**Background**

Circuit-board plants drill panels in packs: panels pinned together between a backing board and a cover board. At the line's end, people lift the packs by hand, turn some over and stack them. We build special machines to order, about twenty of this type a year, each for a single plant. We need a gantry palletizing handler for drill packs.

**Goals**

- Take packs of up to 8 kg, 560 to 620 mm wide and 470 mm deep, and lay each on a pallet with either face up.
- One pack every 20 s on average, counting a minute's standstill for each pallet change.
- Read each pack's code, measure its thickness, and check its pins and test holes.
- Carry 150 kg a pallet, in piles up to 300 mm high.
- Keep stacking when a pallet is full and nobody is there.
- Never drop a pack when power or air fails.

**Constraints**

- The packs' panels are 7 mm thick together and stand out at least 25 mm beyond 5 mm boards. Only this rim may be gripped.
- The next machine's belts hand packs over 1,010 mm above the floor. Trolleys take pallets of 720 x 520 mm, undersides at 900 mm.
- Floor space 3.8 m wide and 4.2 m deep, height 2.9 m, mass 2,000 kg. The control cabinet stands elsewhere.
- Supply: 380 V three-phase, 5 kW; air at 6 bar.
- Guarding distances to ISO 13855.
- Works cost about 60,000 euros without the cabinet.
- Our trade is welding and machining. The coating oven takes 3.8 x 1.9 x 2.8 m, and the mill travels 2 m. There is no money for dies or moulds.

The designer's answer:

**Holding a pack by its rim**

The pack must be held so that it can be laid down either way up. Suction cups fail here: after half a turn they lie under the pack. I grip the left and right rims, on 14 of their 25 mm, with two air grippers on each of two hanging arms, and turn the pack about its own middle.

On a bare pallet the rim lies only 5 mm up. The lower jaw has a 2.5 mm blade and a 1 mm pad, and opens to 1 mm above the pallet. Its pad then stops 0.5 mm below the panels. To lay down, the opening jaws lower the pack until its board lands, go 0.5 mm further, and the arms draw them out. Nothing is dropped. Pallet flatness, sag and play must still be summed against these gaps; if they close them, the pallet needs recesses under the jaws.

The lower jaws must therefore be the head's lowest part either way up. Open, their backs are 41 mm from the turning axis; the gripper's guide ends at 39 mm. Fingers running side by side can carry the jaws past both ends of the guide; on one shared track each could be only 3 mm long.

The jaws are milled from C45. At 200 N, with a 12 mm lever to the root, bending gives 200 x 12 / (21 x 2.5² / 6) = 110 MPa. Twist from the half-width root raises the combined stress to about 150 MPa, against about 300 MPa of yield. The root's sharp inner corner still needs a fillet and a fatigue sum. With the pack on edge, friction at 0.3 on one face alone holds 4 x 200 x 0.3 = 240 N, against 78 N of weight.

**Turning and fitting the width**

The pack's inertia is 8 x 0.47² / 12 = 0.15 kg m². Reaching 240 degrees/s (4.2 rad/s) in 0.2 s takes 3.1 N m; bars and grippers add less than that again. Each arm has a braked 100 W servo on a 25:1 right-angle gear: 0.32 x 25 x 0.9 = 7 N m. One motor with a cross shaft would have to pass through the pack or be led round it, so the controller links two drives instead.

A turning pack reaches down to 1,060 mm, below the 1,089 mm tops of the lifts' masts, so the controller finishes the turn before the head crosses them. Even if the head waits for it, 180 / 240 + 0.2 = 0.95 s brings its estimated 9 s a pack to 10 s, and single packs come only every 15 s.

One 16 x 10 screw with left and right threads moves both arms, so a single 400 W motor keeps them centred. Its thrust is 1.27 x 2π x 0.9 / 0.01 = 718 N.

**Carrying the head over 1.4 metres**

From the table's pick-up point to the pallet's middle is 1,405 mm; the axis has 1,440 mm. At 1 m/s, a 20 mm screw of 20 mm lead would turn at 3,000 rpm. At 1.7 m long it whirls near 1,100 rpm. A 25 mm AT10 belt has no such limit. A 750 W servo with a 5:1 gearbox gives 2.4 x 5 x 0.9 / 0.0255 = 420 N, or 6.8 m/s² on an estimated 62 kg.

The beam is two stacks of 80 x 40 x 4 tube. If one stack alone carried the head between its end lugs, 1,780 mm apart, it would sag about 0.1 mm, twist apart.

For the 300 mm lift, the slide is fixed to the carriage and the screw module's body moves. A fixed body would hang down to about 1,470 mm, where the turning pack's edge sweeps up to 1,500 mm. The moving motor tops out at 2,571 mm, 9 mm below the roof tubes. The 20 x 10 screw gives 1,350 N against about 510 N of weight.

**Changing pallets without a person**

One pallet place would stop the line whenever a pile is full. Two fixed lifts would need a sideways axis on the head, adding mass to every cycle. I put two lifts, 870 mm apart, on one shuttle that moves only when a pile is full. A third lift would add 870 mm at each end and break the 3.8 m limit.

The laden shuttle is estimated at 624 kg. A 750 W servo, 10:1 gearbox and 25 mm radius pinion give 2.4 x 10 x 0.9 / 0.025 = 860 N. The 870 mm change takes about 2 s at 0.5 m/s. Its size-30 rails stand 688 mm apart in height. Two full pallets pull the upper one with 324 x 9.81 x 0.76 / 0.688 = 3.5 kN, and the shuttle's own 300 kg adds about 2 kN. Three blocks rated at 38.7 kN each share this.

Each lift raises at most an estimated 262 kg, or 2.6 kN. A 1 kW servo on a 32 x 5 screw gives 3.2 x 2π x 0.9 / 0.005 = 3.6 kN. At 0.18 m/s that load takes 0.5 kW, so both lifts can run within the supply.

The tines are 40 x 80 x 5 tube. Half a full pallet, 795 N at 333 mm, stresses the root to about 14 MPa and bends the nose 0.15 mm, before the web below is counted. Guide blocks 140 mm apart each take 1,590 x 363 / (2 x 140) = 2.1 kN from pallet and pile, against 26.5 kN rated. As a full pallet leaves, its weight reaches the nose: stress and block load double, and the nose bends about 0.5 mm.

Toothed belts in the tines move the pallets. Their fabric slides at 0.25, so a full pallet drags 162 x 9.81 x 0.25 = 400 N; the drive gives 570 N. The belt table uses the same drive with longer belts, which saves a second design.

**Checking packs on the belts**

Packs pass laser gauges, centring pushers and the code reader before reaching the stop. The gauges face each other 80 mm apart, leaving about 30 mm to each face of a pack, in the middle of their range. A camera on a bought cross slide looks for pins and test holes.

**A frame for this oven and this mill**

A 20 mm base plate of 3.4 x 3 m would weigh 1.6 t alone. I use welded S235 tube, with main posts of 80 x 80 x 4. As one piece, the frame would be 3.4 x 3 m in plan and miss the oven. It is therefore split into portal, tunnel, bay and gantry, joined by M8 screws.

Rail seats are flat bars milled after welding, with a shoulder to line up each rail. The shuttle's 2,720 mm rails exceed the mill's travel, so each lies on two pads, milled in two settings.

The screw modules' bases use 1.39 m of section a station, or 28 m a year. That never repays an extrusion die. They are milled from 150 x 30 flat bar in 6063. Most other machined head parts are 6061; brackets and panels are laser cut, and folded where needed.

**Leads that move and turn**

Servo cables run unbroken through the energy chains, so they have no joint on a moving axis before the motor. Only 24 V, signals and air pass through terminal boxes there. The price is that a new cable must be threaded through. The turn is only 180 degrees, so a free loop of hose feeds each pair of grippers, without a rotary joint.

**Putting it together**

The frame sections are bolted and levelled, and the gantry is shimmed and dowelled. Rails, shuttle, lifts and forks follow. Screw modules and arms are built on the bench and hung as units. Panels and guard wings come last. Eight locked door leaves give access to the tunnel.

**Check against the brief**

- Rate: the head needs about 9 s a pack, estimated, or 10 s if it waits for the turn, and the belts take 1,345 / 133 = 10 s from end to end. If packs run singly, with 5 s allowed for centring, checks and pick-up, and a minute's change every seventeen packs, the average is about 19 s. That is a thin margin; to be tested.
- 8 kg and either face up: met in grip and torque, by the sums above; the gaps at laying down stay open.
- Width 560 to 620 mm: met. The arms take 280 to 640 mm, but the belts need packs of about 420 mm and the gauges about 535 mm, so narrower work needs a new table.
- Code and thickness: to be tested. Pins and holes: not met; the camera travels only 300 mm across, so features far outside that band, outer pins among them, are missed. Before release, the cross slide needs 620 mm of stroke to reach both edges of the widest pack; the lamp bracket and energy chains beside it must make way, and the longer sweep must fit the 5 s allowed above.
- 150 kg: met; 2.6 kN against the lift's 3.6 kN, and at most 28 MPa in the tines against 235 MPa of yield. 300 mm pile: met; lowered, its top lies 100 mm below an empty raised pallet's.
- Stacking on unattended: met, for one change. When a person swaps pallets, the light curtain is never muted and the head stands still.
- Loss of power or air: brakes hold the head and the turn, and check valves keep the jaws shut. Trapped air leaks, though; unless tests show that it outlasts any absence, the grippers need spring locks. The width screw has no brake; the clamped pack ties the arms together. Not met for a burst hose: between valve and gripper, it would still free both grippers on that arm and could drop the pack. Before release, each gripper therefore needs its own pilot-operated check valve, screwed straight into its closing port, and its own branch of hose; the rear one is now fed through the front one, whose second closing port must be plugged. The valves' room beside the opening ports and their pilot hoses are still to be worked out, and the whole is to be tested.
- Handover at 1,010 mm: met. Pallets of 720 x 520 mm at 900 mm: met, with 722 mm between the side rollers and within 650 to 1,050 mm.
- Size: met, at 3,400 mm over the feet, 3,730 mm deep and 2,626 mm high.
- Mass: estimated at 1,500 kg, perhaps 1,700 kg with guard wings and table. Within the limit; to be weighed.
- Supply: 380 V and 6 bar met; the servos' 4.85 kW and the 24 V supplies' 1.7 kW together exceed 5 kW, so the controller must stagger the axes; to be measured.
- ISO 13855: 1,600 x 0.35 + 8 x (30 - 14) = 688 mm; the curtain stands 729 mm ahead of the forks. Met if the 0.35 s stop is confirmed.
- Oven: met; bay 3.36 x 1.25 m, tunnel 1.75 x 1.65 m, both 2.56 m high. Mill: met; seats up to 1,660 mm a setting. No dies or moulds: met.
- Cost: not costed; quotes and hours must be summed against 60,000 euros before release. Tube weldments, flat-bar modules, the single width motor and the shared feed drive serve it.

One weak spot remains. The carriage's guide blocks are 90 mm apart while the lowered jaws hang about 925 mm below, so any give shows tenfold. The sway must be worked out from the blocks' stiffness and the beam's twist; too much calls for a longer carriage and rails. The model does not yet have the changes to the camera and the grippers' air: it still has the 300 mm camera travel and the shared gripper hose, and lacks the check valves in the closing ports.

design.py (build123d, millimetres) builds the pieces and their assembly, and ends with product, the parts list, where each made piece names the folder of its shop programs. Its other words: bodies: what moves as one, the first standing still; joins: how the copies of a body hold; joints: a tree, each at 0 in the pose drawn; stops: copies that meet at the end of a range; couples: gears, screws, belts and cables; cables: drawn only; order: each copy with the way it comes from, and how far; show: about six seconds of the product at work; carries: the load of its use; yearly: how many are made in a year; spec: the ratings, loads, sizes and flows of such a product; drives: what moves each axis; tools: tool points with their payload; tolerances: datums, sizes and fits that matter, by piece. Part 1 of 7:

FILE: design.py
"""Gantry palletizing handler for circuit-board drill packs.

An overhead head (travel, lift, width, flip, four clamps) carries packs between a belt table in the tunnel
and two pallet lifts that ride on one shuttle.
"""
import math
from collections import defaultdict
from contextlib import contextmanager
from functools import cache
from types import SimpleNamespace as Sizes

from build123d import *


# ---------------------------------------------------------------- sizes: frame and enclosure
POST, SLIM, SKIN, PAD = 80, 40, 1.5, 12  # main tube, light tube, panel sheet; pads of flat bar, as milled after welding
EDGE_BREAK = 0.3  # on the cut edges of the large panels
SHOULDER, REGISTER_PLAY = 3, 0.05  # what the mill leaves standing beside a seat, to line up a rail or housing; play between two shoulders
FLANGE_T, SEAT_T, EAR = 8, 10, 36  # bolted joints between the weldments: a flange on the beam's end, a tapped seat, an ear on both
SPLICE = FLANGE_T + SEAT_T
TUBE_CORNER = 1.5  # outside radius of a tube, in walls
CELL_X, TUNNEL_HALF, TUNNEL_END = 80, 795, 1740  # the cell's middle; the tunnel, at whose end the line's next station joins
TUNNEL_OUT = TUNNEL_HALF + POST
BAY_HALF, ROOF_Z, SILL_Z = 1680, 2620, 80  # ends of the pallet bay, roof and floor frame
FRONT = -1214
WING = BAY_HALF - POST - TUNNEL_OUT
WING_X = TUNNEL_OUT + WING / 2
BEAM_Z, WING_BEAM_Z, CROSS_Y = 1840, 1854, 555  # undersides of the head beams; face of the middle one
RAIL_BEAM_H, RAIL_BEAM_TOP = 140, 845
BRACE, BRACE_LEG = (POST, POST, 4), 385  # from the corner to the knee brace's lower edge
BRACE_HOLES = ((115, -28), (132, -16), (140, -28))  # for cable ties
STUD_X, STIFFENER_X, JAMB_W, RIB_YS = 988, 1055, 60, {1: (500, 1360), -1: (1360,)}
JAMB_WINDOW, JAMB_WINDOW_Z = (72, 26), 1495
MULLION_Y, MULLION_W = 750, 60
BAYS = {"Short": (POST + SLIM, MULLION_Y - MULLION_W / 2), "Long": (MULLION_Y + MULLION_W / 2, TUNNEL_END - POST)}
DOOR_Z0, DOOR_Z1, DOOR_T, DOOR_RIM, DOOR_GAP, PANE = 835, 1565, 6, 30, 3, 4
DOOR_H = DOOR_Z1 - DOOR_Z0 - 2 * DOOR_GAP
DOOR_W = {bay: (y1 - y0) / 2 - 1.5 * DOOR_GAP for bay, (y0, y1) in BAYS.items()}
STRIKE, DOOR_SWITCH, DOOR_SWITCH_Y = (70, 14, 6), (28, 90, 22), 70  # each leaf's lock, so far from the middle of its bay
HINGE_L, HINGE_LEAF, HINGE_T, KNUCKLE = 600, 22, 1.5, 7
FASCIA_Z, FASCIA_BAND, FASCIA_RETURN, SEAM_X = 1600, 18, 33, -123
FASCIA_W = {s: (BAY_HALF - POST + s * (CELL_X - SEAM_X)) / 2 for s in (1, -1)}  # two panels to each side of the seam, which one fitter can lift
END_WINDOW, END_WINDOW_Z, END_STIFFENER_ZS = (960, 900), 1300, (450, 780, 2250)
# Two guard wings carry the light curtain 729 ahead of the forks' noses. ISO 13855 asks 1600 x 0.35 s + 8 x (30 - 14) = 688
GUARD_Y, GUARD_TOP, CURTAIN_L, CURTAIN_Z = FRONT - 660, 2040, 1800, 1100
SCANNER, SCANNER_Z, POST_BOX_Z = (80, 50, 45), 145, 480  # side, height of the base and of the head
STOP_BOX, STOP_BOX_ZS = (68, 68, 53), (1250, 770)  # at the front, and under the tunnel's doors
FOOT_PLATE_T, FOOT_H = 16, 35

# ---------------------------------------------------------------- sizes: table and reader in the tunnel
DECK_Y0, DECK_Y1, DECK_T = 400, 1655, 6
DECK_Z = DOOR_Z0 + DECK_T
BEARER_YS = (440, 990, 1600)
TABLE, TABLE_LEGS, TABLE_Y, TABLE_Z = (390, 1320, 12), (280, 960), 1040, 1010  # the bed of two belts, whose backs lie at TABLE_Z
DATUM_Y, TABLE_IDLER_Y = 375, 1720  # where a pack stops under the head; where the next station's belts take over
HANGER, IDLER_PLATE = (10, 100, 96), (84, 20, 6)
HOUSING, HOUSING_AT = (255, 170, 280), ((450, 1150), (335, 1440))
SLOPE_HS, HOUSING_FLANGE, LEAD_Z = (265, 222), 36, 30  # the right front housing's inner and outer wall; the leads' hole above the deck
# The front housings hold the pushers that centre a pack on the belts, the rear ones the gauges that measure its thickness
PUSHER, PUSHER_X, PUSHER_STROKE, PUSH_BAR, PUSH_WINDOW = (225, 90, 50), 347, 160, (10, 130, 26), (140, 38)
PUSHER_Y, PUSHER_Z, PUSHER_RODS = HOUSING_AT[0][1] + HOUSING[1] / 2, TABLE_Z + 2 + PUSH_BAR[2] / 2, ((20, 0), (10, -32), (10, 32))
GAUGE_FRAME, GAUGE_GAP, GAUGE, GAUGE_X = (190, 10, 250), (130, 80), (44, 25, 20), 242
THROAT, THROAT_Z = (115, 34), TABLE_Z - 6  # the packs' edges pass through the rear housings
TUNNEL_BOX_AT = (740, 1380)
LENS_Y = 20  # ahead of the reader's arm
READER_X, READER_Y, READER_TOP, READER_ARM_Z, READER_ARM_L = 700, 990, 1332, 1200, 760
LAMP_X, LAMP_L, SCREEN_Z, LAMP_BEAM_Z = 760, 1500, 1480, 1745
BAR_LAMP, BAR_LAMP_AT, LAMP_BRACKET, LAMP_BRACKET_X = (660, 62, 30), (146, 1630, 1466), (104, 60, 4, 220), 320
# The cross unit at the tunnel's end carries a camera, which checks each pack's pins and test holes
CROSS_UNIT, CROSS_UNIT_X, CROSS_RANGE, CROSS_SLIDE = (732, 50, 98), -188, (-200, 100), (74, 12, 90)
CROSS_FACE, CROSS_Z = TUNNEL_END - CROSS_UNIT[1], SCREEN_Z - (SLIM + CROSS_UNIT[2]) / 2
UPRIGHT, UPRIGHT_Z, UPRIGHT_STROKE, UPRIGHT_MOTOR, RAM = (74, 40, 245), 1350, 150, (38, 72), (36, 18, 225)
UPRIGHT_Y, UPRIGHT_DRIVER, UPRIGHT_WHEEL, CHECK_CAMERA = CROSS_FACE - CROSS_SLIDE[1] - UPRIGHT[1] / 2, (52, 36, 78), (38, 215), (44, 36, 50)

# ---------------------------------------------------------------- sizes: standard and catalogue parts
PITCH = {3: 0.5, 4: 0.7, 5: 0.8, 6: 1, 8: 1.25, 10: 1.5, 12: 1, 16: 2, 20: 1.5, 25: 1.5}
FINE_THREADS = (12, 20, 25)  # of the barrel sensors and the shock absorbers
CLEARANCE = {3: 3.4, 4: 4.5, 5: 5.5, 6: 6.6, 8: 9, 10: 11}
CAP_HEAD = {3: (5.5, 2.5), 4: (7, 3), 5: (8.5, 4), 6: (10, 5), 8: (13, 6), 10: (16, 8)}  # ISO 4762: head, key
COUNTERBORE = {3: 6.5, 4: 7.8, 5: 9.5, 6: 11, 8: 14.5}
BUTTON_HEAD = {4: (7.6, 2.2, 2.5)}  # ISO 7380: head, height, key
NYLON_NUT = {6: (10, 5.2, 7), 8: (13, 6.8, 9.2)}  # ISO 7040: flats, hexagon, height
RAIL15 = Sizes(w=15, h=12.5, pitch=60, screw="M4x14", m=4, sink=5.3, top=24, gap=4.5, block=(57, 40, 34), holes=(26, 26))
RAIL20 = Sizes(w=20, h=17.5, pitch=60, screw="M5x16", m=5, sink=8.5, top=30, gap=4.6, block=(77.5, 50.5, 44), holes=(36, 32))
RAIL25 = Sizes(w=23, h=22, pitch=60, screw="M6x20", m=6, sink=9, top=40, gap=5.5, block=(84, 58, 48), holes=(35, 35))
RAIL30 = Sizes(w=28, h=26, pitch=80, screw="M8x25", m=8, sink=12, top=45, gap=6, block=(97.4, 70, 60), holes=(40, 40))
SERVO60 = Sizes(side=60, flange=8, pilot=50, circle=70, shaft=14, shaft_l=30, screw="M5x16")
SERVO90 = Sizes(side=90, flange=10, pilot=80, circle=100, shaft=19, shaft_l=35, screw="M6x20")
PLANETARY = Sizes(side=90, pilot=80, circle=100, length=95, shaft=20, shaft_l=56, key=6, hub=(36, 50, 91))
B6000, B6002, B6204 = (10, 26, 8), (15, 32, 9), (20, 47, 14)  # bore, outside, width
B3001, B3002, B3205 = (12, 28, 12), (15, 32, 13), (25, 52, 20.6)
# Ball screw drives, nuts to DIN 69051. reach: from the screw's shoulder to the motor's flange
DRIVE16 = Sizes(d=16, lead=10, nut=(28, 47), flange=(48, 10, 40), circle=38, screw="M5x20", fixed=B3001, loose=B6000, number=3001, loose_number=6000,
                block=16, retainer=(52, 38), lock=(20, 8), end=10, coupling=(30, 35), reach=73, motor=SERVO60)
DRIVE20 = Sizes(d=20, lead=10, nut=(36, 47), flange=(58, 10, 44), circle=47, screw="M6x20", fixed=B3002, loose=B6002, number=3002, loose_number=6002,
                block=18, retainer=(56, 42), lock=(23, 8), end=12, coupling=(40, 66), reach=101, motor=SERVO90)
DRIVE32 = Sizes(d=32, lead=5, nut=(50, 40), flange=(80, 12, 62), circle=65, screw="M8x25", fixed=B3205, loose=B6204, number=3205, loose_number=6204,
                block=28, retainer=(68, 66), lock=(38, 10), end=20, coupling=(40, 66), reach=111, motor=SERVO90)
RETAINER_T, MOTOR_PLATE_T, HOUSING_SCREW_Y = 3, 15, 40
MOTOR_L = {"Width": 69, "Column": 127, "Travel": 127, "Shuttle": 127, "Fork": 152}  # without the encoder
GEAR_RATIO, FLIP_RATIO = {"Travel": 5, "Shuttle": 10}, 25
SENSOR, SENSOR_HOLES, LIMIT_SWITCH = (28, 16, 11), 20, (80, 16, 11)
VALVE = (66, 36, 32)
BUFFER, BUMPER, WELD_PAD, DOWEL = (30, 20), (14, 18, 10), (40, 40, 10), (6, 16)
OVERRUN = 3  # from each end of a range to its buffer
SHOCK20 = Sizes(m=20, stroke=15, body=73, rod=6, nut=(27, 6), block=20, stands=21)  # stands: from its block to the rod's tip
SHOCK25 = Sizes(m=25, stroke=25, body=100, rod=8, nut=(32, 8), block=30, stands=33)
BIG_CHAIN = Sizes(h=35, w=56, pitch=46)
SMALL_CHAIN = Sizes(h=25, w=50, pitch=34)
SLIM_CHAIN, MICRO_CHAIN = Sizes(h=28, w=30, pitch=38), Sizes(h=15, w=30, pitch=20)
CHAIN_END, LANE = 30, 9  # length of a chain's end bracket; from cable to cable inside it

# ---------------------------------------------------------------- sizes: travel axis
TRAVEL_RANGE = (-1025, 415)  # from the pallet to the table
TWIN_XS, TWIN_END = (-201, -119), 700  # the Y beam's two stacks of tube
GANTRY_GAP = 2  # the gantry stands on its five lugs alone, this far clear of the frame
TWIN_BACK, TWIN_FACE, TWIN_TOP = TWIN_XS[0] - SLIM / 2, TWIN_XS[1] + SLIM / 2, BEAM_Z + GANTRY_GAP + 2 * POST
TRAVEL_RAIL_L, TRAVEL_RAIL_Y, TRAVEL_RAIL_ZS = 1660, -289, (1880, 1960)
LUG, LUG_SCREW_Y, LUG_REACH, TRAVEL_SHOCK_Z = (36, 58), 18, 890, 1942
TIE, TIE_YS, MOTOR_DECK = (110, 130, 12), (-1145, -600, 40), (210, 110, 12)
PULLEY_X, PULLEY_Y, IDLER_Y = TWIN_XS[1], 640, TIE_YS[0]
PULLEY_R, BELT_T, BELT_W = 24.55, 2, 25  # AT10, 16 teeth
STOOL_W, STOOL_H, STOOL_T, BELT_DROP = 130, 64, 6, 35  # the motor's stool; from its top to the belt's middle
BELT_Z = TWIN_TOP + TIE[2] + STOOL_H - BELT_DROP
CARRIAGE_X, CARRIAGE_T, CARRIAGE_W, CARRIAGE_Z = TWIN_FACE + PAD + RAIL20.top, 16, 180, (1835, 2070)
BELT_BED, CLAMP_TEETH, TOW_ARM_Z = BELT_T - 0.2, 8, 2076  # the anchor's channel for the belt's back; teeth held at each end of the belt
CLAMP_BLOCK = (CARRIAGE_X - PULLEY_X - PULLEY_R, 170, 52)
TENSION_PLATE, JACK_BLOCK = (28, 130, 12), (20, 12, 26)
TROUGH_X, TROUGH_W, TROUGH_T, TROUGH_Y, TRAVEL_CHAIN_R = -310, 80, 4, (-1190, 740), 80

# ---------------------------------------------------------------- sizes: head
HEAD_Y, HEAD_TOP, COLUMN_Y = 200, 1758, 16
LIFT_RANGE, WIDTH_RANGE, FLIP_TILT = (-300, 0), (-145, 65), 8  # the slides run in until their nuts all but meet: packs 280 to 640 wide
FINGER_RANGE = (-2, 34)  # the pack stops the fingers 2 short of their end, so that the air squeezes it
# Screw modules: x along the screw toward the motor, z from the base's back toward the slides
WIDTH = Sizes(x0=-390, x1=420, axis=29, rail=(-360, 360), cover=50, top=60, end=15, slide=114, notch=8, wing=76, blocks=(-29, 29), drive=DRIVE16)
COLUMN = Sizes(x0=1815, x1=2391, axis=31, rail=(1820, 2300), cover=54, top=66, end=45, slide=144, notch=0, wing=90, blocks=(-45, 45), drive=DRIVE20)
BASE_HALF, BASE_FLOOR, BASE_WALL, BASE_H = 73, 8, 7, 30  # both modules' bases are milled from flat bar 150 x 30
BASE_CHANNEL, TONGUE = 111, (4, 10, 6)  # one milled channel lines up both rails, the bearing housing, and the tongues of the plates at both ends
SLIDE_T, NUT_BOSS, COVER_LIP, WING_HOLES_X, BASE_HOLES_X = 8, 50, 7, 21, (-338, -272, -242)
SLIDE_X, COLUMN_SLIDE_Z = 232, 1910
WIDTH_STOP = (2 * (SLIDE_X + WIDTH_RANGE[0] - WIDTH.slide / 2 - OVERRUN - BUMPER[2]), *BUMPER[:2])  # the bumpers' seat in the module's middle
AIR_FILTER, AIR_FILTER_Z, MOTOR_TIE_X = (22, 100), 1802, 22
COLUMN_BACK = CARRIAGE_X + CARRIAGE_T + COLUMN.top
COLUMN_X = COLUMN_BACK - 27
HEAD_PLATE, HEAD_PLATE_Y, HEAD_GROOVE = (154, 348, 12), -80, (24, 2)
CHEEK, CHEEK_HOLES, CHEEK_HOLES_Z = (95, 12, 45), (27, 16), 29
TRAY_W, TRAY_Y, TRAY_Z, TRAY_T, TRAY_HOLE, TRAY_HOLE_D = 182, (-56, 106), 1846, 4, (165, 74), 50
ARM_X, ARM_T, ARM_W, ARM_TOP_T, ARM_FOOT = 368, 15, 80, 12, 25
ARM_Z, FLIP_Z = HEAD_TOP - WIDTH.top - ARM_TOP_T, 1295
STAY, VALVE_Z, HOSE_HOLE, HOSE_HOLE_Z = (134, 10, 50), 1600, 22, 1535
RELIEF_Z, RELIEF_BORES = 1632, {8: 14, 6: 24}  # the cable clamp behind each arm: its cables, and how far they stand off
FLIP_STOP_R, FLIP_STOP_ANGLE = 30, 24  # screw heads that meet 5 degrees past each end of the flip
FLIP_HOUSING, FLIP_CIRCLE, FLIP_PILOT = (30, 46), 50, 28
STUB_FLANGE, STUB_CIRCLE, STUB_END, KEY = (38, 8), 27, (12, 26), (4, 16, 2.5)  # the key: width, length, depth of its seat
# Each clamp is alike above and below the flip axis. Its two fingers pass each other on tracks side by side, and carry the open jaws beyond both ends of the guide.
# So, either way up, the lower jaws are the head's lowest part: they let a pack down onto belts, pile or bare pallet as they open, and lift it as they close.
GRIPPER, GRIPPER_GUIDE, GRIPPER_Y, GRIPPER_HOLES = (44, 46, 46), (16, 78), 120, (16, 17, 9)  # the holes: from the back, from the middle, diameter
GRIPPER_PORTS, PORT_Z, PORT = (18, 30), 5, (7, 8)  # air in, and on to the next gripper, from the back
FLIP_BAR, BAR_HOSE_Y = (10, 2 * GRIPPER_Y + GRIPPER[1], 50), 62
FINGER, FINGER_L, FINGER_Y, TRACK = (12, 22, 30), 42, 11.5, ((33, 4), (39, 5))  # what stands out of the guide; the T-slot's neck and head
BAR_X = ARM_X - 1 - STUB_FLANGE[1]
GRIPPER_X = BAR_X - FLIP_BAR[0]
GUIDE_X = GRIPPER_X - GRIPPER[0]
JAW_X = GUIDE_X - FINGER[0]
JAW, JAW_ROOT, JAW_PAD, JAW_SCREWS = (31, 45, 2.5), (10, 21, 26), (14, 40, 1), (9, 20)  # the screws: apart, and from the jaw's back
PANEL, COVER_BOARD, MARGIN = (560, 470, 7), 5, 25  # a pack's panels stand out beyond the boards on both its faces, which leaves the jaws their gap
JAW_Z = PANEL[2] / 2 + JAW_PAD[2] + JAW[2]  # the back of a shut jaw
FENCE, FENCE_X, FENCE_SCREW_Z = (6, 10, GRIPPER_GUIDE[1]), PANEL[0] / 2 + 2, 14  # room for a pack that is sheared 2 oversize and lies askew
FENCE_PIN, FENCE_PIN_HEAD, FENCE_PIN_Z, FENCE_STUD = (5, 50), (11, 10), 31, (4, 5.5)
LYING_GEAR, LYING_SERVO, LYING_PLUG = (64, 57), (34, 12, 110), (19, 60, 124)  # the right flip drive: its gearbox, its motor's axis and end, its plug's top
ENCODER_PLUG = (44, 98, 79)
FLIP_WHEEL, FLIP_ROTOR = (41, 5), ((10, 4, 56), (20, 56, 102))  # each drive's hypoid wheel; its pinion and its magnets along the motor
FLIP_ROTOR_AT = {"Flip motor": ((27, 6, 0), (0, 0, 1)), "Lying flip motor": ((LYING_SERVO[0], 0, LYING_SERVO[1]), (0, 1, 0))}

# ---------------------------------------------------------------- sizes: shuttle and pallet lifts
SHUTTLE_RANGE, LIFT_PITCH, FORK_RANGE = (0, 900), 870, (650, 1050)
FORKS = {"right": (0, 902), "left": (-LIFT_PITCH, 1045)}  # middle, and height of the pallet's underside
CROSS_RAIL_L, CROSS_RAIL_X, CROSS_RAIL_ZS = 2720, 50, (130, 818)
RACK, RACK_Z, RACK_PAD, PINION_R = (1000, 24, 22), 188, 25, 25  # module 2, 25 teeth
SHUTTLE_X, SHUTTLE_BLOCK_X, SHUTTLE_BAR = -LIFT_PITCH / 2, 645, (15, 100, 1620)
SHUTTLE_Y = -PAD - RAIL30.top - SHUTTLE_BAR[0]
PINION_Z = RACK_Z + RACK[2] + PINION_R + 0.2
MESH_PLATE, MESH_SLOTS = (12, 120, 150), (92, 50)  # the shuttle motor's plate slides 2 either way in its slots, to set the mesh
CAM_STRIP_X, CAM_STRIP_Z = 610, 787  # where the right strip begins
MAST, MAST_FACE, MAST_Z0, MAST_TOP = 60, -390, 90, 1089
TINE_X, NOSE_Y, TINE_TOP, WEB_T, WEB_DEPTH = 328, -1145, -37, 8, (25, 130)
FORK_RAIL_L, FORK_RAIL_Z, SCREW_Y, SCREW_Z = 780, 692, -432, 366
DRIVE_PAD_Y, DRIVE_PAD_Z, DRIVE_W, TOP_BLOCK, TOP_BLOCK_Z = MAST_FACE + MAST - SLIM - PAD, 308, 110, (94, 66, 30), 1050
BACK_PLATE, BACK_PLATE_TOP, FORK_BLOCK_ZS = (100, 20, 305), -30, (-155, -295)
FORK_STOP, FORK_BUFFER_X = (60, 74, 20), 290
FORK_Y = MAST_FACE - PAD - RAIL25.top - BACK_PLATE[1]
FORK_BAR_ZS, FORK_BAR_L, FORK_STRUT_X, NUT_PLATE = (-148, -250), 590, 153, (120, 98, 12)
NUT_PLATE_Z = FORK_BAR_ZS[0] - SLIM / 2 - NUT_PLATE[2]
CHANNEL_H, CHANNEL_T, CHANNEL_Y, CLEVIS_L = 32, 3, (-1053, -520), 40
IN_CHANNEL = SLIM - 2 * CHANNEL_T - 0.6  # rollers and strips, with room for the fold's scatter
ANGLE, ANGLE_T, ANGLE_TOP, ANGLE_L = (46, 77), 5, -4, 655
ROLLER, ROLLER_X, ROLLER_Y, ROLLERS = (30, 20), 376, -1120, 6
NOSE_BLOCK, NOSE_BLOCK_X, NOSE_SCREW_Z = (19, 20, 32), 375, 19  # the screw: above the block's foot
NOSE_TAB, NOSE_SENSOR, NOSE_SENSOR_AT = (46, 22, 3), (12, 7, 28), (24, 23)  # the barrel: M12 x 1, ahead of the tab's face and behind it
WHEEL_D, WHEEL_Y, AXLE_PIN = 32, -1125, 6
FEED_R, FEED_BELT_T, FEED_BELT_W, FEED_Y, FEED_IDLER_Y = 12.1, 1.5, 16, -495, -1035  # AT5, 16 teeth
FEED_Z = -FEED_R - FEED_BELT_T
FEED_PLATE_T, FEED_GEAR, STRIP_Y = 12, (40, 58, 128), (-1018, -530)
FEED_MOTOR_L, FEED_DRIVER_L, FEED_MOTOR_Z = 65, 30, -62  # the driver sits on the motor's end
FEED_PLUG = (FEED_GEAR[0] + FEED_MOTOR_L + FEED_DRIVER_L, 0, FEED_MOTOR_Z)
FEED_SLOTS, FEED_KEY = [(y, z) for y in (-50, -120) for z in (-40, -85)], (5, 20, 3)
FEED_SHAFT_D, FEED_STOP = 22, (40, 38)  # the feed plates' upright stop face: ahead of the shaft, and its top above it
TABLE_BELT_X, TABLE_DRIVE_Y, TABLE_UNDER = (TABLE[0] - IN_CHANNEL) / 2, DATUM_Y - FEED_STOP[0], TABLE_Z - FEED_BELT_T - TABLE[2]
TINE_IN = TINE_X - SLIM / 2
STOP_Y, STOP_STROKE, STOP_BODY, STOP_Z = -1064, 25, (22, 32, 70), -11
STOP_T, STOP_H, STOP_XS, STOP_FINGER = 10, 32, (316, 364), (8, 34)
STOP_GUIDE, STOP_PLAY, STOP_ROD_X = (15, 20), 0.6, TINE_IN - STOP_BODY[0] / 2
PALLET, PALLET_Y, PALLET_R, GROOVE, GROOVE_L = (720, 520, 25), -795, 30, (36, 12), (195, 90)
PACK, PACK_CORE, TIERS = (620, 470, 21.3), 552, 7
SENSOR_ARM_X, SENSOR_ARM_Y, SENSOR_ARM_END, SENSOR_ARM_Z = 645, -360, -927, 958
SENSOR_BRACKET, SENSOR_BRACKET_T, SENSOR_BRACKET_TOP = (46, 40, 176), 8, 1068
BRACKET_SETTING, BRACKET_PIN_L, CLAMP_KNOB = 36, 24, (18, 18)  # how far the bracket can be raised
BRACKET_PIN_Z, CLAMP_KNOB_Z = 4, -12  # from the sensor arm's middle
SENSOR_POST_X, SENSOR_POST_TOP, BRIDGE = -422, 1116, (80, 48, 5)
BEAM_ANGLE, BRIDGE_SENSOR_AT = 26, (29, 5)  # a sender under the bridge and a receiver on the sensor arm face each other across each pile
PALLET_TAB, PALLET_TAB_X, PALLET_SENSOR_Y, PALLET_TAB_NOSE = (120, 30, 5), -287, -580, 10  # holds a sensor under the pallet, ahead of the feed motor
FORK_CHAIN_X, FORK_CHAIN_R, SHUTTLE_CHAIN_R = 409, 42, 60
CHAINS = {  # chain, bend radius, links in the lying run and in the towed one
    "Shuttle": (BIG_CHAIN, SHUTTLE_CHAIN_R, 29, 3),
    "Travel": (BIG_CHAIN, TRAVEL_CHAIN_R, 23, 5),
    "Column": (BIG_CHAIN, 63, 5, 7),
    "Fork": (SMALL_CHAIN, FORK_CHAIN_R, 12, 4),
    "Slide": (SLIM_CHAIN, 45, 4, 6),
    "Camera": (MICRO_CHAIN, 24, 4, 13),
}
# The cross unit's chains hang from the rear posts, and the carriage tows their lying runs: the loop's centre, and the tow bar's top
CROSS_CHAINS, TOW_BAR, CHAIN_ANCHOR = {"Slide": (517, 1449), "Camera": (-325, 1488)}, (60, 8), (130, 60, 5)
COLUMN_CHAIN_X = COLUMN_BACK + TRAY_W - TRAY_T - 2 * CHAINS["Column"][1] - BIG_CHAIN.h
COLUMN_CHAIN_Y, COLUMN_CHAIN_Z, SHUTTLE_CHAIN_X, SHUTTLE_CHAIN_Y = 74, 2232, -586, 30  # centres of the loops
TRAVEL_CHAIN_Y = COLUMN_Y + CHAIN_END / 2 + CHAINS["Travel"][3] * BIG_CHAIN.pitch
FORK_CHAIN_Y, FORK_CHAIN_Z = FORK_Y - 5 - SMALL_CHAIN.h / 2 + 2 * FORK_CHAIN_R, -80
FORK_CHAIN_END = FORK_RANGE[1] + FORK_CHAIN_Z - CHAINS["Fork"][2] * SMALL_CHAIN.pitch - CHAIN_END / 2
DUCT = (WING - 10, 38, 80)
JUNCTION, JUNCTION_X = (122, 290, 80), 754
GANTRY_BOX, GANTRY_BOX_Y, POWER_SOCKET = (400, 56, 48), 340, (20, 6, 28)  # a socket's diameter, height and pitch: for M17 plugs
TERMINAL_BOX, SIGNAL_SOCKET = (150, 40, 36), (12, 5, 24)  # for M12 plugs and air couplings
BULKHEAD, CONDUIT_Y, CONDUIT_Z = (80, 80, 36), 500, 1730

# Cut list of tube and bar: width, height, wall (0: solid), length. A tapped wall is as thick as its screws.
STOCK = {
    **{name: (POST, POST, 4, ROOF_Z - SILL_Z) for name in ("Portal post", "Rear post", "Corner post", "Front post")},
    "Front beam": (POST, POST, 4, 2 * (BAY_HALF - POST)),
    "Bay beam": (POST, POST, 3, -FRONT - POST - SPLICE),
    "End beam": (POST, POST, 3, -FRONT - POST - SPLICE),
    "Wing beam": (POST, POST, 4, WING),
    "Side beam": (POST, POST, 4, TUNNEL_END - 2 * POST - SPLICE),
    "Cross beam": (POST, POST, 4, 2 * TUNNEL_HALF),
    "Rear beam": (POST, POST, 4, 2 * TUNNEL_HALF),
    "Lamp beam": (POST, RAIL_BEAM_H, 4, 2 * TUNNEL_HALF),
    "Cantilever": (POST, POST, 4, TWIN_BACK - GANTRY_GAP - CELL_X + TUNNEL_HALF),
    "Rail beam": (POST, RAIL_BEAM_H, 4, 2 * TUNNEL_HALF),
    "Wing rail beam": (POST, RAIL_BEAM_H, 4, WING),
    "Wing stud": (POST, SLIM, 3, RAIL_BEAM_TOP - 2 * RAIL_BEAM_H - SILL_Z),
    "Jamb": (JAMB_W, SLIM, 2, WING_BEAM_Z - RAIL_BEAM_TOP),  # a folded channel
    "Mullion": (SLIM, MULLION_W, 4, BEAM_Z - SILL_Z - POST),
    **{f"{bay} transom": (SLIM, SLIM, 4, y1 - y0) for bay, (y0, y1) in BAYS.items()},
    "Door stile": (SLIM, SLIM, 4, BEAM_Z - SILL_Z - POST),
    "Bearer": (SLIM, SLIM, 4, 2 * (TUNNEL_OUT - SLIM)),
    "Screen beam": (SLIM, SLIM, 4, 2 * TUNNEL_HALF),
    "Front eave": (SLIM, SLIM, 4, 2 * (BAY_HALF - POST)),
    "Bay eave": (SLIM, SLIM, 3, -FRONT - POST - SPLICE),
    "Wing eave": (SLIM, SLIM, 4, WING),
    "Side eave": (SLIM, SLIM, 4, TUNNEL_END - 2 * POST - SPLICE),
    "Cross eave": (SLIM, SLIM, 4, 2 * TUNNEL_HALF),
    "Fascia rail": (SLIM, SLIM, 3, 2 * (BAY_HALF - POST)),  # backs the fascia's lower edge
    "Tunnel rafter": (SLIM, SLIM, 4, 2 * (TUNNEL_OUT - SLIM)),
    "Rafter": (SLIM, SLIM, 3, -FRONT - SPLICE),
    "Guard post": (SLIM, SLIM, 4, GUARD_TOP - SILL_Z),
    "Guard rail": (SLIM, SLIM, 4, FRONT - GUARD_Y - SLIM / 2 - SPLICE),
    "Lower gantry tube": (SLIM, POST, 4, CROSS_Y - FRONT - POST - 2 * GANTRY_GAP),
    "Upper gantry tube": (SLIM, POST, 4, TWIN_END - FRONT),
    "Travel pad": (PAD, 40, 0, TRAVEL_RAIL_L),
    "Shuttle pad": (PAD, 35, 0, CROSS_RAIL_L / 2),  # two end to end under each rail, milled in two settings
    "Rack pad": (RACK_PAD, 30, 0, RACK[0]),
    "Cam strip": (PAD, 20, 0, 250),
    "Buffer block": (SHOCK25.block, 45, 0, 90),
    "Travel stop block": (SHOCK20.block, 35, 0, 70),
    "Drive pad": (PAD, 120, 0, 120),
    "Bearing pad": (PAD, 100, 0, 40),
    "Shuttle bar": (*SHUTTLE_BAR[:2], 0, SHUTTLE_BAR[2]),
    "Outrigger": (MAST, MAST, 5, SHUTTLE_Y - MAST_FACE - MAST),
    "Mast": (MAST, MAST, 4, MAST_TOP - MAST_Z0 - 3),
    "Mast head": (MAST, MAST, 6, 2 * TINE_X - MAST),
    "Mast foot": (SLIM, MAST, 4, 2 * TINE_X - MAST),
    "Mast tie": (SLIM, SLIM, 4, LIFT_PITCH - 2 * TINE_X - MAST),
    "Mast pad": (PAD, 30, 0, FORK_RAIL_L),
    "Sensor post": (20, 20, 2, SENSOR_POST_TOP - SENSOR_ARM_Z + SLIM / 2),
    "Sensor arm root": (SLIM, SLIM, 4, SENSOR_ARM_X + SLIM / 2 - TINE_X - MAST / 2 - 3),
    "Sensor arm": (SLIM, SLIM, 4, SENSOR_ARM_Y - SLIM / 2 - SENSOR_ARM_END),
    **{f"{hand} tine": (SLIM, POST, 5, FORK_Y - NOSE_Y - 3) for hand in ("Right", "Left")},
    "Fork bar": (SLIM, SLIM, 4, FORK_BAR_L),
    "Fork strut": (SLIM, SLIM, 4, FORK_BAR_ZS[0] - FORK_BAR_ZS[1] - SLIM),
    "Reader post": (POST, POST, 4, READER_TOP - DECK_Z - 8),
    "Reader arm": (SLIM, SLIM, 4, READER_ARM_L),
}

STEEL, SHEET, ALU, ALU_SHEET = "mild steel S235", "steel DC01", "aluminium 6061-T6", "aluminium 5052-H32"
WHITE, BLUE, BLACK, SILVER, SMOKED = "#e9eae6 paint", "#14306e paint", "black paint", "aluminium", "#23282c plastic"
X, Y, Z = Vector(1, 0, 0), Vector(0, 1, 0), Vector(0, 0, 1)
SIDES = (1, -1)
CUT = Mode.SUBTRACT

# ---------------------------------------------------------------- features
PIECES = {}  # what product lists for each piece
HOLES = defaultdict(dict)  # hole series: each row of screws in the layout gives its holes to the pieces that it joins


def title(function):
    return function.__name__.removeprefix("make_").replace("_", " ").capitalize()


def made(material, finish, **more):
    """Lists a piece that the shop makes."""
    def enter(function):
        PIECES[title(function)] = {"folder": function.__name__.removeprefix("make_"), "material": material, "finish": finish, **more}
        return cache(function)
    return enter


def bought(name, finish, grams, material="steel", **more):
    """Lists a bought piece."""
    def enter(function):
        PIECES[title(function)] = {"bought": name, "material": material, "finish": finish, "grams": grams, **more}
        return cache(function)
    return enter


def thread(male, d, pitch, start, end):
    return {"male": male, "d": d, "pitch": pitch, "from": list(start), "to": list(end)}


def grid(a, b):
    """The corners of a rectangle a by b about its middle."""
    return [(i * a / 2, k * b / 2) for i in SIDES for k in SIDES]


def square_on(circle):
    return grid(circle / math.sqrt(2), circle / math.sqrt(2))


def spaced(first, last, count):
    return [first + (last - first) * k / (count - 1) for k in range(count)]


def row(count, pitch):
    return [(k - (count - 1) / 2) * pitch for k in range(count)]


def block(xs, ys, zs, mode=Mode.ADD):
    """A box between limits; a single number is a size about the middle."""
    spans = [sorted(s) if isinstance(s, tuple) else (-s / 2, s / 2) for s in (xs, ys, zs)]
    with Locations(tuple(low for low, _ in spans)):
        Box(*(high - low for low, high in spans), align=Align.MIN, mode=mode)


def rod(d, start, end, axis=X, at=(0, 0, 0), mode=Mode.ADD):
    """A cylinder or bore on an axis through a point."""
    with Locations(Plane(Vector(at) + axis * ((start + end) / 2), z_dir=axis)):
        Cylinder(d / 2, abs(end - start), mode=mode)


def outline(plane, points, radius=0):
    """A closed sketch through points, its corners rounded."""
    with BuildSketch(plane) as sketch:
        with BuildLine():
            Polyline(*points, close=True)
        make_face()
        if radius:
            fillet(sketch.vertices(), radius)
    return sketch.sketch


def mirrored(half):
    return half + [(-u, v) for u, v in reversed(half)]


def turned(steps, lead_in=0.5):
    """Revolves (diameter, from, to) steps about x, with a lead-in at both ends."""
    rim = [(x, d / 2) for d, start, end in steps for x in (start, end)]
    (x0, r0), (x1, r1) = rim[0], rim[-1]
    ends = [(x0, 0), (x0, r0 - lead_in), (x0 + lead_in, r0)], [(x1 - lead_in, r1), (x1, r1 - lead_in), (x1, 0)]
    revolve(outline(Plane.XY, ends[0] + rim[1:-1] + ends[1]), Axis.X)


def seat(d, mouth, floor, at=(0, 0, 0)):
    """A bore along x with a 0.4 lead-in at its mouth."""
    rod(d, mouth, floor, at=at, mode=CUT)
    with Locations(Plane(Vector(at) + X * mouth, z_dir=X * (floor - mouth))):
        Cone(d / 2 + 0.4, d / 2, 0.4, align=(Align.CENTER, Align.CENTER, Align.MIN), mode=CUT)


def folded(plane, middle, t, length, radius=None):
    """Sheet of thickness t folded along a middle line, extruded to both sides of the plane."""
    with BuildSketch(plane) as section:
        with BuildLine():
            FilletPolyline(*middle, radius=(radius or t) + t / 2)
        trace(line_width=t)
    extrude(section.sketch, amount=length / 2, both=True)


def screw_holes(part, name):
    """Cuts a piece's hole series: clearance holes, counterbores, and threads, which run through where the wall is thin."""
    cutters = []
    for hole in HOLES[name].values():
        plane, pitch = Plane(hole.at, z_dir=hole.way), PITCH[hole.m]
        if not hole.tapped:
            cutters.append(Solid.make_cylinder(hole.d / 2, hole.depth, plane))
            if hole.sink:
                cutters.append(Solid.make_cylinder(COUNTERBORE[hole.m] / 2, hole.sink, plane))
            continue
        walls = [(point - hole.at).dot(hole.way) for point, _ in part.part.find_intersection_points(Axis(hole.at, hole.way))]
        wall, core = min(w for w in walls if w > 0.1), (hole.m - pitch) / 2
        if wall < hole.depth + 2 * pitch + hole.m * 0.6:
            cutters.append(Solid.make_cylinder(hole.m / 2, wall + 0.5, plane))
        else:
            cutters.append(Solid.make_cylinder(hole.m / 2, hole.depth, plane))
            cutters.append(Solid.make_cylinder(core, hole.depth + 2 * pitch, plane))
            cutters.append(Solid.make_cone(core, 0, core * 0.6, plane.offset(hole.depth + 2 * pitch)))
    if cutters:
        add(cutters, mode=CUT)


def stock_section(w, h, wall):
    with BuildSketch(Plane.YZ) as section:
        if wall:
            RectangleRounded(w, h, TUBE_CORNER * wall)
            RectangleRounded(w - 2 * wall, h - 2 * wall, (TUBE_CORNER - 1) * wall, mode=CUT)
        else:
            Rectangle(w, h)
    return section.sketch


def sawn(name):
    """A length from the cut list, along x about its middle."""
    w, h, wall, length = STOCK[name]
    with BuildPart() as part:
        extrude(stock_section(w, h, wall), amount=length / 2, both=True)
        screw_holes(part, name)
    return part.part


def milled_pad(name, *edges):
    """A flat bar from the cut list whose face, toward -y, is milled after welding. A shoulder stays beyond each of the edges."""
    t, h, _, length = STOCK[name]
    with BuildPart() as part:
        block(length, t, h)
        for edge in edges:
            block(length, (-t / 2 - SHOULDER, 0), (edge, math.copysign(h / 2, edge)))
        screw_holes(part, name)
    return part.part


def plate(name, a, b, t, radius=2, window=None, window_at=(0, 0), edge_break=0):
    """A flat piece a by b, standing on z = 0 about its middle."""
    with BuildPart() as part:
        with BuildSketch():
            RectangleRounded(a, b, radius)
            if window:
                with Locations(window_at):
                    RectangleRounded(*window, 8, mode=CUT)
        extrude(amount=t)
        if edge_break:
            chamfer(part.edges().filter_by(Plane.XY), edge_break)
        screw_holes(part, name)
    return part.part


def large_sheet(name, a, b, t=SKIN, **window):
    """A large sheet that hands meet: its cut edges are broken on both faces."""
    return plate(name, a, b, t, edge_break=EDGE_BREAK, **window)


# ---------------------------------------------------------------- pieces: tube and bar
@made(STEEL, WHITE)
def make_portal_post():
    return sawn("Portal post")


@made(STEEL, WHITE)
def make_rear_post():
    return sawn("Rear post")


@made(STEEL, WHITE)
def make_corner_post():
    return sawn("Corner post")


@made(STEEL, WHITE)
def make_front_post():
    return sawn("Front post")


@made(STEEL, WHITE)
def make_front_beam():
    return sawn("Front beam")


@made(STEEL, WHITE)
def make_bay_beam():
    return sawn("Bay beam")


@made(STEEL, WHITE)
def make_end_beam():
    return sawn("End beam")


@made(STEEL, WHITE)
def make_wing_beam():
    return sawn("Wing beam")


@made(STEEL, WHITE)
def make_side_beam():
    return sawn("Side beam")


@made(STEEL, WHITE)
def make_cross_beam():
    return sawn("Cross beam")


@made(STEEL, WHITE)
def make_rear_beam():
    return sawn("Rear beam")


@made(STEEL, WHITE)
def make_lamp_beam():
    return sawn("Lamp beam")


@made(STEEL, WHITE)
def make_cantilever():
    return sawn("Cantilever")


@made(STEEL, WHITE)
def make_rail_beam():
    return sawn("Rail beam")


@made(STEEL, WHITE)
def make_wing_rail_beam():
    return sawn("Wing rail beam")


@made(STEEL, WHITE)
def make_wing_stud():
    return sawn("Wing stud")


@made(STEEL, WHITE)
def make_mullion():
    return sawn("Mullion")


@made(STEEL, WHITE)
def make_short_transom():
    return sawn("Short transom")


@made(STEEL, WHITE)
def make_long_transom():
    return sawn("Long transom")


@made(STEEL, WHITE)
def make_door_stile():
    return sawn("Door stile")


@made(STEEL, WHITE)
def make_bearer():
    return sawn("Bearer")


@made(STEEL, WHITE)
def make_screen_beam():
    return sawn("Screen beam")


@made(STEEL, WHITE)
def make_front_eave():
    return sawn("Front eave")


@made(STEEL, WHITE)
def make_bay_eave():
    return sawn("Bay eave")


@made(STEEL, WHITE)
def make_wing_eave():
    return sawn("Wing eave")


@made(STEEL, WHITE)
def make_side_eave():
    return sawn("Side eave")


@made(STEEL, WHITE)
def make_cross_eave():
    return sawn("Cross eave")


@made(STEEL, WHITE)
def make_fascia_rail():
    return sawn("Fascia rail")


@made(STEEL, WHITE)
def make_tunnel_rafter():
    return sawn("Tunnel rafter")


@made(STEEL, WHITE)
def make_rafter():
    return sawn("Rafter")


@made(STEEL, WHITE)
def make_lower_gantry_tube():
    return sawn("Lower gantry tube")


@made(STEEL, WHITE)
def make_upper_gantry_tube():
    return sawn("Upper gantry tube")


@made(STEEL, WHITE)
def make_travel_pad():
    return milled_pad("Travel pad", -RAIL20.w / 2)


@made(STEEL, WHITE)
def make_shuttle_pad():
    return milled_pad("Shuttle pad", -RAIL30.w / 2)


@made(STEEL, WHITE)
def make_rack_pad():
    return milled_pad("Rack pad", STOCK["Rack pad"][1] / 2 + 1 - RACK[2])  # its top lies 1 below the rack's


@made(STEEL, WHITE)
def make_drive_pad():
    return milled_pad("Drive pad", -DRIVE_W / 2, DRIVE_W / 2)


@made(STEEL, WHITE)
def make_bearing_pad():
    return milled_pad("Bearing pad", -TOP_BLOCK[0] / 2, TOP_BLOCK[0] / 2)


@made(STEEL, WHITE)
def make_cam_strip():
    return sawn("Cam strip")


@made(STEEL, WHITE)
def make_buffer_block():
    return sawn("Buffer block")


@made(STEEL, WHITE)
def make_travel_stop_block():
    return sawn("Travel stop block")


@made(STEEL, WHITE)
def make_guard_post():
    return sawn("Guard post")


@made(STEEL, WHITE)
def make_guard_rail():
    return sawn("Guard rail")


@made(STEEL, WHITE)
def make_shuttle_bar():
    return sawn("Shuttle bar")


@made(STEEL, WHITE)
def make_outrigger():
    return sawn("Outrigger")


@made(STEEL, WHITE)
def make_mast():
    return sawn("Mast")


@made(STEEL, WHITE)
def make_mast_head():
    return sawn("Mast head")


@made(STEEL, WHITE)
def make_mast_foot():
    return sawn("Mast foot")


@made(STEEL, WHITE)
def make_mast_tie():
    return sawn("Mast tie")


@made(STEEL, WHITE)
def make_mast_pad():
    return milled_pad("Mast pad", -RAIL25.w / 2)


@made(STEEL, WHITE)
def make_sensor_post():
    return sawn("Sensor post")


@made(STEEL, WHITE)
def make_sensor_arm_root():
    return sawn("Sensor arm root")


@made(STEEL, WHITE)
def make_sensor_arm():
    return sawn("Sensor arm")


@made(STEEL, WHITE)
def make_right_tine():
    return sawn("Right tine")


@made(STEEL, WHITE)
def make_left_tine():
    return sawn("Left tine")


@made(STEEL, WHITE)
def make_fork_bar():
    return sawn("Fork bar")


@made(STEEL, WHITE)
def make_fork_strut():
    return sawn("Fork strut")


@made(STEEL, WHITE)
def make_reader_post():
    return sawn("Reader post")


@made(STEEL, WHITE)
def make_reader_arm():
    return sawn("Reader arm")


@made(STEEL, WHITE)
def make_jamb():
    w, h, wall, length = STOCK["Jamb"]
    with BuildPart() as part:
        folded(Plane.YZ, mirrored([((w - wall) / 2, h / 2), ((w - wall) / 2, (wall - h) / 2)]), wall, length)
        with BuildSketch(Plane.XY.offset(-h / 2)):  # cable window
            with Locations((JAMB_WINDOW_Z - RAIL_BEAM_TOP - length / 2, 0)):
                RectangleRounded(*JAMB_WINDOW, 4.5)
        extrude(amount=wall, mode=CUT)
    return part.part


@made(STEEL, WHITE)
def make_knee_brace():
    half = BRACE_LEG / math.sqrt(2)
    with BuildPart() as part:
        extrude(stock_section(*BRACE), amount=half, both=True)
        extrude(outline(Plane.XZ, mirrored([(half + 1, -POST / 2 - 1), (half - POST - 1, POST / 2 + 1)])), amount=POST, both=True, mode=Mode.INTERSECT)
        for x, z in BRACE_HOLES:
            rod(5.5, -POST, 0, Y, (x, 0, z), CUT)
    return part.part


# ---------------------------------------------------------------- pieces: plates of the weldments
@made(STEEL, WHITE, threads=[thread(False, 16, PITCH[16], (0, 0, 0), (0, 0, FOOT_PLATE_T))])
def make_foot_plate():
    with BuildPart() as part:
        with BuildSketch():
            RectangleRounded(POST, POST, 6)
            Circle(16 / 2, mode=CUT)  # M16 for the levelling foot
        extrude(amount=FOOT_PLATE_T)
    return part.part


@made(STEEL, WHITE)
def make_gusset():
    with BuildPart() as part:
        extrude(outline(Plane.XY, [(0, 0), (0, 390), (-60, 390), (-190, 240), (-190, 0)]), amount=6, dir=Z)
    return part.part


@made(STEEL, WHITE)
def make_gantry_tie():
    return plate("Gantry tie", *TIE)


@made(STEEL, WHITE)
def make_motor_deck():
    return plate("Motor deck", *MOTOR_DECK, window=(22, 92), window_at=(TWIN_FACE + LUG[0] / 2 - PULLEY_X, -MOTOR_DECK[1] / 2))  # open over a lug's screws


@made(STEEL, WHITE)
def make_mast_cap():
    return plate("Mast cap", MAST, MAST, 3, 6)


@made(STEEL, WHITE)
def make_arm_cap():
    return plate("Arm cap", SLIM, SLIM, 3, 6)


@made(STEEL, WHITE)
def make_tine_cap():
    return plate("Tine cap", SLIM, POST, 3, 7.5)


@made(STEEL, WHITE)
def make_beam_flange():
    return plate("Beam flange", POST + EAR, POST, FLANGE_T, 6)


@made(STEEL, WHITE)
def make_beam_seat():
    return plate("Beam seat", POST + EAR, POST, SEAT_T, 6)


@made(STEEL, WHITE)
def make_light_flange():
    return plate("Light flange", SLIM + EAR, SLIM, FLANGE_T, 6)


@made(STEEL, WHITE)
def make_light_seat():
    return plate("Light seat", SLIM + EAR, SLIM, SEAT_T, 6)


@made(STEEL, WHITE)
def make_gantry_lug():
    return plate("Gantry lug", *LUG, FLANGE_T)


@made(STEEL, WHITE)
def make_gantry_seat():
    return plate("Gantry seat", LUG[0] - 6, LUG[1], SEAT_T)


@made(STEEL, WHITE)
def make_jack_block():
    with BuildPart() as part:
        block(*JACK_BLOCK[:2], (0, JACK_BLOCK[2]))
        screw_holes(part, "Jack block")
    return part.part


@made(STEEL, WHITE)
def make_fork_stop_block():
    """Its buffer's thread runs through the origin, so that it serves at all four corners of a lift."""
    w, length, t = FORK_STOP
    with BuildPart() as part:
        block((-BUFFER[0] / 2, w - BUFFER[0] / 2), (-BUFFER[0] / 2, length - BUFFER[0] / 2), t)
        rod(8, -t, t, Z, mode=CUT)  # M8
    return part.part


@made(STEEL, WHITE)
def make_weld_pad():
    return plate("Weld pad", *WELD_PAD)


@made(STEEL, WHITE)
def make_stop_guide():  # one on each side of the stop's finger: they keep it square, and take the pallet's push off its rod
    with BuildPart() as part:
        block(*STOP_GUIDE, (0, CHANNEL_H))
    return part.part


@made(STEEL, WHITE)
def make_chain_tab():
    return plate("Chain tab", 90, 30, 5)


@made(STEEL, "blackened steel")
def make_shuttle_motor_plate():
    t, w, below = MESH_PLATE
    with BuildPart() as part:
        block((-t, 0), w, (-below, 55))
        with BuildSketch(Plane.YZ):
            with Locations((0, -below)):  # its legs straddle the screws of the middle guide block
                RectangleRounded(64, 160, 9)
            with Locations((0, CROSS_RAIL_ZS[0] - PINION_Z)), GridLocations(*MESH_SLOTS, 2, 2):
                SlotCenterToCenter(4, CLEARANCE[8], rotation=90)
        extrude(amount=-t, mode=CUT)
        seat(PLANETARY.pilot, 0, -t)
        screw_holes(part, "Shuttle motor plate")
    return part.part


@made(STEEL, WHITE)
def make_back_plate():
    with BuildPart() as part:
        block(BACK_PLATE[0], (0, BACK_PLATE[1]), (-BACK_PLATE[2], 0))
        screw_holes(part, "Back plate")
    return part.part

@made(STEEL, WHITE)
def make_tine_web():
    length = FORK_Y - NOSE_Y - 3
    with BuildPart() as part:
        extrude(outline(Plane.YZ, [(0, 0), (-length, 0), (-length, -WEB_DEPTH[0]), (0, -WEB_DEPTH[1])]), amount=WEB_T / 2, both=True)
    return part.part


@made(STEEL, WHITE)
def make_nut_plate():
    w, depth, t = NUT_PLATE
    with BuildPart() as part:
        block(w, (34 - depth, 34), (0, t))
        with BuildSketch():  # open to the rear, so that the fork goes on over the ball nut
            with Locations((0, 30)):
                SlotCenterToCenter(60, DRIVE32.nut[0] + 1, rotation=90)
        extrude(amount=t, mode=CUT)
        screw_holes(part, "Nut plate")
    return part.part


def channel(name, w, h, t, length):
    """A folded U along y, its back on z = 0."""
    with BuildPart() as part:
        folded(Plane.XZ, mirrored([((w - t) / 2, h), ((w - t) / 2, t / 2)]), t, length)
        screw_holes(part, name)
    return part.part


@made(STEEL, WHITE)
def make_feed_channel():
    return channel("Feed channel", SLIM, CHANNEL_H, CHANNEL_T, CHANNEL_Y[1] - CHANNEL_Y[0])


@made(STEEL, WHITE)
def make_nose_clevis():
    return channel("Nose clevis", SLIM, CHANNEL_H, CHANNEL_T, CLEVIS_L)


@made(STEEL, WHITE)
def make_chain_trough():
    return channel("Chain trough", TROUGH_W, 40, TROUGH_T, TROUGH_Y[1] - TROUGH_Y[0])


def angle(name, flange, leg, t, length, radius=None):
    """A folded angle along y: its heel at the origin, the flange toward +x, the leg downward."""
    with BuildPart() as part:
        folded(Plane.XZ, [(flange, -t / 2), (t / 2, -t / 2), (t / 2, -leg)], t, length, radius)
        screw_holes(part, name)
    return part.part


def roller_angle(name, side):
    """The pallet stop sinks through a window in its heel."""
    y = side * (STOP_Y - NOSE_Y - ANGLE_L / 2)
    with BuildPart() as part:
        add(angle(name, *ANGLE, ANGLE_T, ANGLE_L))
        block((0, STOP_XS[1] + 1.5 - TINE_X - SLIM / 2), (y - STOP_T / 2 - 1.5, y + STOP_T / 2 + 1.5), (-STOP_STROKE - 1, 0), CUT)
    return part.part


@made(STEEL, WHITE)
def make_roller_angle():
    return roller_angle("Roller angle", 1)


@made(STEEL, WHITE)
def make_left_roller_angle():
    return roller_angle("Left roller angle", -1)


@made(ALU, "grey aluminium")
def make_nose_block():
    w, depth, h = NOSE_BLOCK
    with BuildPart() as part:
        block(w, depth, (0, h))
        fillet(part.edges().filter_by(Axis.Y).group_by(Axis.Z)[-1], 7)
        screw_holes(part, "Nose block")
    return part.part


@made(STEEL, WHITE)
def make_nose_bracket():
    """The sensor's tab. Its foot stands on the roller angle, behind the nose block."""
    (length, h, t), half, top = NOSE_TAB, NOSE_BLOCK[0] / 2, NOSE_SENSOR_AT[1] + NOSE_TAB[1] / 2
    with BuildPart() as part:
        extrude(outline(Plane.XZ, [(-half, 0), (half, 0), (half, top - h), (length - half, top - h), (length - half, top), (-half, top)], 3), amount=t / 2, both=True)
        screw_holes(part, "Nose bracket")
    return part.part


@made(STEEL, WHITE)
def make_sensor_bracket():
    """It slides on a pin of the sensor arm, to set the beam's height, and a knob clamps it."""
    with BuildPart() as part:
        add(angle("Sensor bracket", SENSOR_BRACKET[0], SENSOR_BRACKET[2], SENSOR_BRACKET_T, SENSOR_BRACKET[1], 12))
        with BuildSketch(Plane.YZ), Locations((0, SENSOR_ARM_Z - SENSOR_BRACKET_TOP + (BRACKET_PIN_Z + CLAMP_KNOB_Z - BRACKET_SETTING) / 2)):
            SlotCenterToCenter(BRACKET_SETTING + BRACKET_PIN_Z - CLAMP_KNOB_Z, CLEARANCE[AXLE_PIN], rotation=90)
        extrude(amount=SENSOR_BRACKET_T, mode=CUT)
    return part.part


@made(STEEL, WHITE)
def make_tow_angle():
    return angle("Tow angle", 140, 117, 8, 40, 12)


@made(STEEL, WHITE)
def make_sensor_bridge():
    return plate("Sensor bridge", *BRIDGE)


# ---------------------------------------------------------------- pieces: enclosure
def fascia(name, width):
    """The front panel, with a bevel and a return along its lower edge."""
    bevel = FASCIA_BAND * math.tan(math.radians(20))
    with BuildPart() as part:
        folded(Plane.YZ, [(0, ROOF_Z - FASCIA_Z), (0, FASCIA_BAND), (bevel, 0), (FASCIA_RETURN, 0)], SKIN, width)
        faces = part.faces().filter_by(GeomType.PLANE)
        cut_faces = [faces.sort_by(axis)[end] for axis, end in ((Axis.X, 0), (Axis.X, -1), (Axis.Y, -1), (Axis.Z, -1))]
        chamfer([edge for face in cut_faces for edge in face.edges() if abs(edge.length - SKIN) > 0.01], EDGE_BREAK)
        screw_holes(part, name)
    return part.part


@made(SHEET, WHITE)
def make_left_fascia():
    return fascia("Left fascia", FASCIA_W[-1] - 2)


@made(SHEET, WHITE)
def make_right_fascia():
    return fascia("Right fascia", FASCIA_W[1] - 2)


@made(SHEET, WHITE)
def make_wing_wall():
    return large_sheet("Wing wall", WING + POST - 6, ROOF_Z - SILL_Z)


def hat_section(length):
    with BuildPart() as part:
        folded(Plane.XZ, mirrored([(36, -SKIN / 2), (19, -SKIN / 2), (19, -18)]), SKIN, length)
    return part.part


@made(SHEET, WHITE)
def make_wall_stiffener():
    return hat_section(WING_BEAM_Z - RAIL_BEAM_TOP - 16)


@made(SHEET, WHITE)
def make_wall_rib():
    return hat_section(BEAM_Z - DOOR_Z1 - SLIM - 16)


@made("PC", "clear")
def make_guard_pane():
    return plate("Guard pane", FRONT - GUARD_Y + SLIM / 2 - 4, GUARD_TOP - SILL_Z, PANE, 10)


@made(SHEET, WHITE)
def make_end_wall():
    return large_sheet("End wall", POST - FRONT, ROOF_Z - SILL_Z, window=END_WINDOW, window_at=(0, END_WINDOW_Z - (ROOF_Z + SILL_Z) / 2))


@made("PC", "clear")
def make_end_window():
    return plate("End window", END_WINDOW[0] + 40, END_WINDOW[1] + 40, PANE, 10)


@made(SHEET, WHITE)
def make_right_side_wall():
    return large_sheet("Right side wall", TUNNEL_END - POST, ROOF_Z - DOOR_Z1 - 5)


@made(SHEET, WHITE)
def make_left_side_wall():
    return large_sheet("Left side wall", TUNNEL_END - POST, ROOF_Z - DOOR_Z1 - 5, window=(50, 50),
                       window_at=((TUNNEL_END + POST) / 2 - CONDUIT_Y, CONDUIT_Z - (ROOF_Z + DOOR_Z1 + 5) / 2))


@made(SHEET, WHITE)
def make_lower_side_wall():
    return large_sheet("Lower side wall", TUNNEL_END - POST, DOOR_Z0 - SILL_Z - 5)


@made(SHEET, WHITE)
def make_rear_header():
    return large_sheet("Rear header", 2 * TUNNEL_OUT, ROOF_Z - BEAM_Z)


@made("acrylic", "clear")
def make_bay_roof():
    return plate("Bay roof", 2 * BAY_HALF / 3 - 2, POST - FRONT - 2, PANE)


@made("acrylic", "clear")
def make_tunnel_roof():
    return plate("Tunnel roof", 2 * TUNNEL_OUT, (TUNNEL_END - POST) / 2 - 2, PANE)


def door_frame(bay):
    return plate(f"{bay} door frame", DOOR_W[bay], DOOR_H, DOOR_T, window=(DOOR_W[bay] - 2 * DOOR_RIM, DOOR_H - 2 * DOOR_RIM))


@made(ALU_SHEET, BLACK)
def make_short_door_frame():
    return door_frame("Short")


@made(ALU_SHEET, BLACK)
def make_long_door_frame():
    return door_frame("Long")


@made("PC", SMOKED)
def make_short_door_pane():
    return plate("Short door pane", DOOR_W["Short"] - 40, DOOR_H - 40, PANE, 6)


@made("PC", SMOKED)
def make_long_door_pane():
    return plate("Long door pane", DOOR_W["Long"] - 40, DOOR_H - 40, PANE, 6)


def hinge_leaf(name, side):
    """One leaf of a continuous hinge: the pin along y through the origin, the seat at z = -KNUCKLE / 2."""
    with BuildPart() as part:
        block((side * 1.5, side * HINGE_LEAF), HINGE_L, (-KNUCKLE / 2, HINGE_T - KNUCKLE / 2))
        rod(KNUCKLE - 0.4, -HINGE_L / 2, HINGE_L / 2, Y)
        ends = spaced(-HINGE_L / 2, HINGE_L / 2, 7)
        for k in range(side > 0, 6, 2):
            rod(KNUCKLE + 0.4, ends[k] - 0.1, ends[k + 1] + 0.1, Y, mode=CUT)
        rod(3 if side < 0 else 3.1, -HINGE_L / 2, HINGE_L / 2, Y, mode=Mode.ADD if side < 0 else CUT)
        screw_holes(part, name)
    return part.part


@bought("continuous hinge 44 x 600", "blackened steel", 240)
def make_hinge_post_leaf():
    return hinge_leaf("Hinge post leaf", -1)


@bought("continuous hinge 44 x 600", "blackened steel", 200)
def make_hinge_door_leaf():
    return hinge_leaf("Hinge door leaf", 1)


@bought("ball knob 20 with M4 stud", "black plastic", 7, "bakelite", threads=[thread(True, 4, 0.7, (0, 0, 0), (0, 0, -6))])
def make_knob():
    with BuildPart() as part:
        with Locations((0, 0, 11)):
            Sphere(10)
        rod(9, 0, 4, Z)
        rod(4, -6, 0, Z)
    return part.part
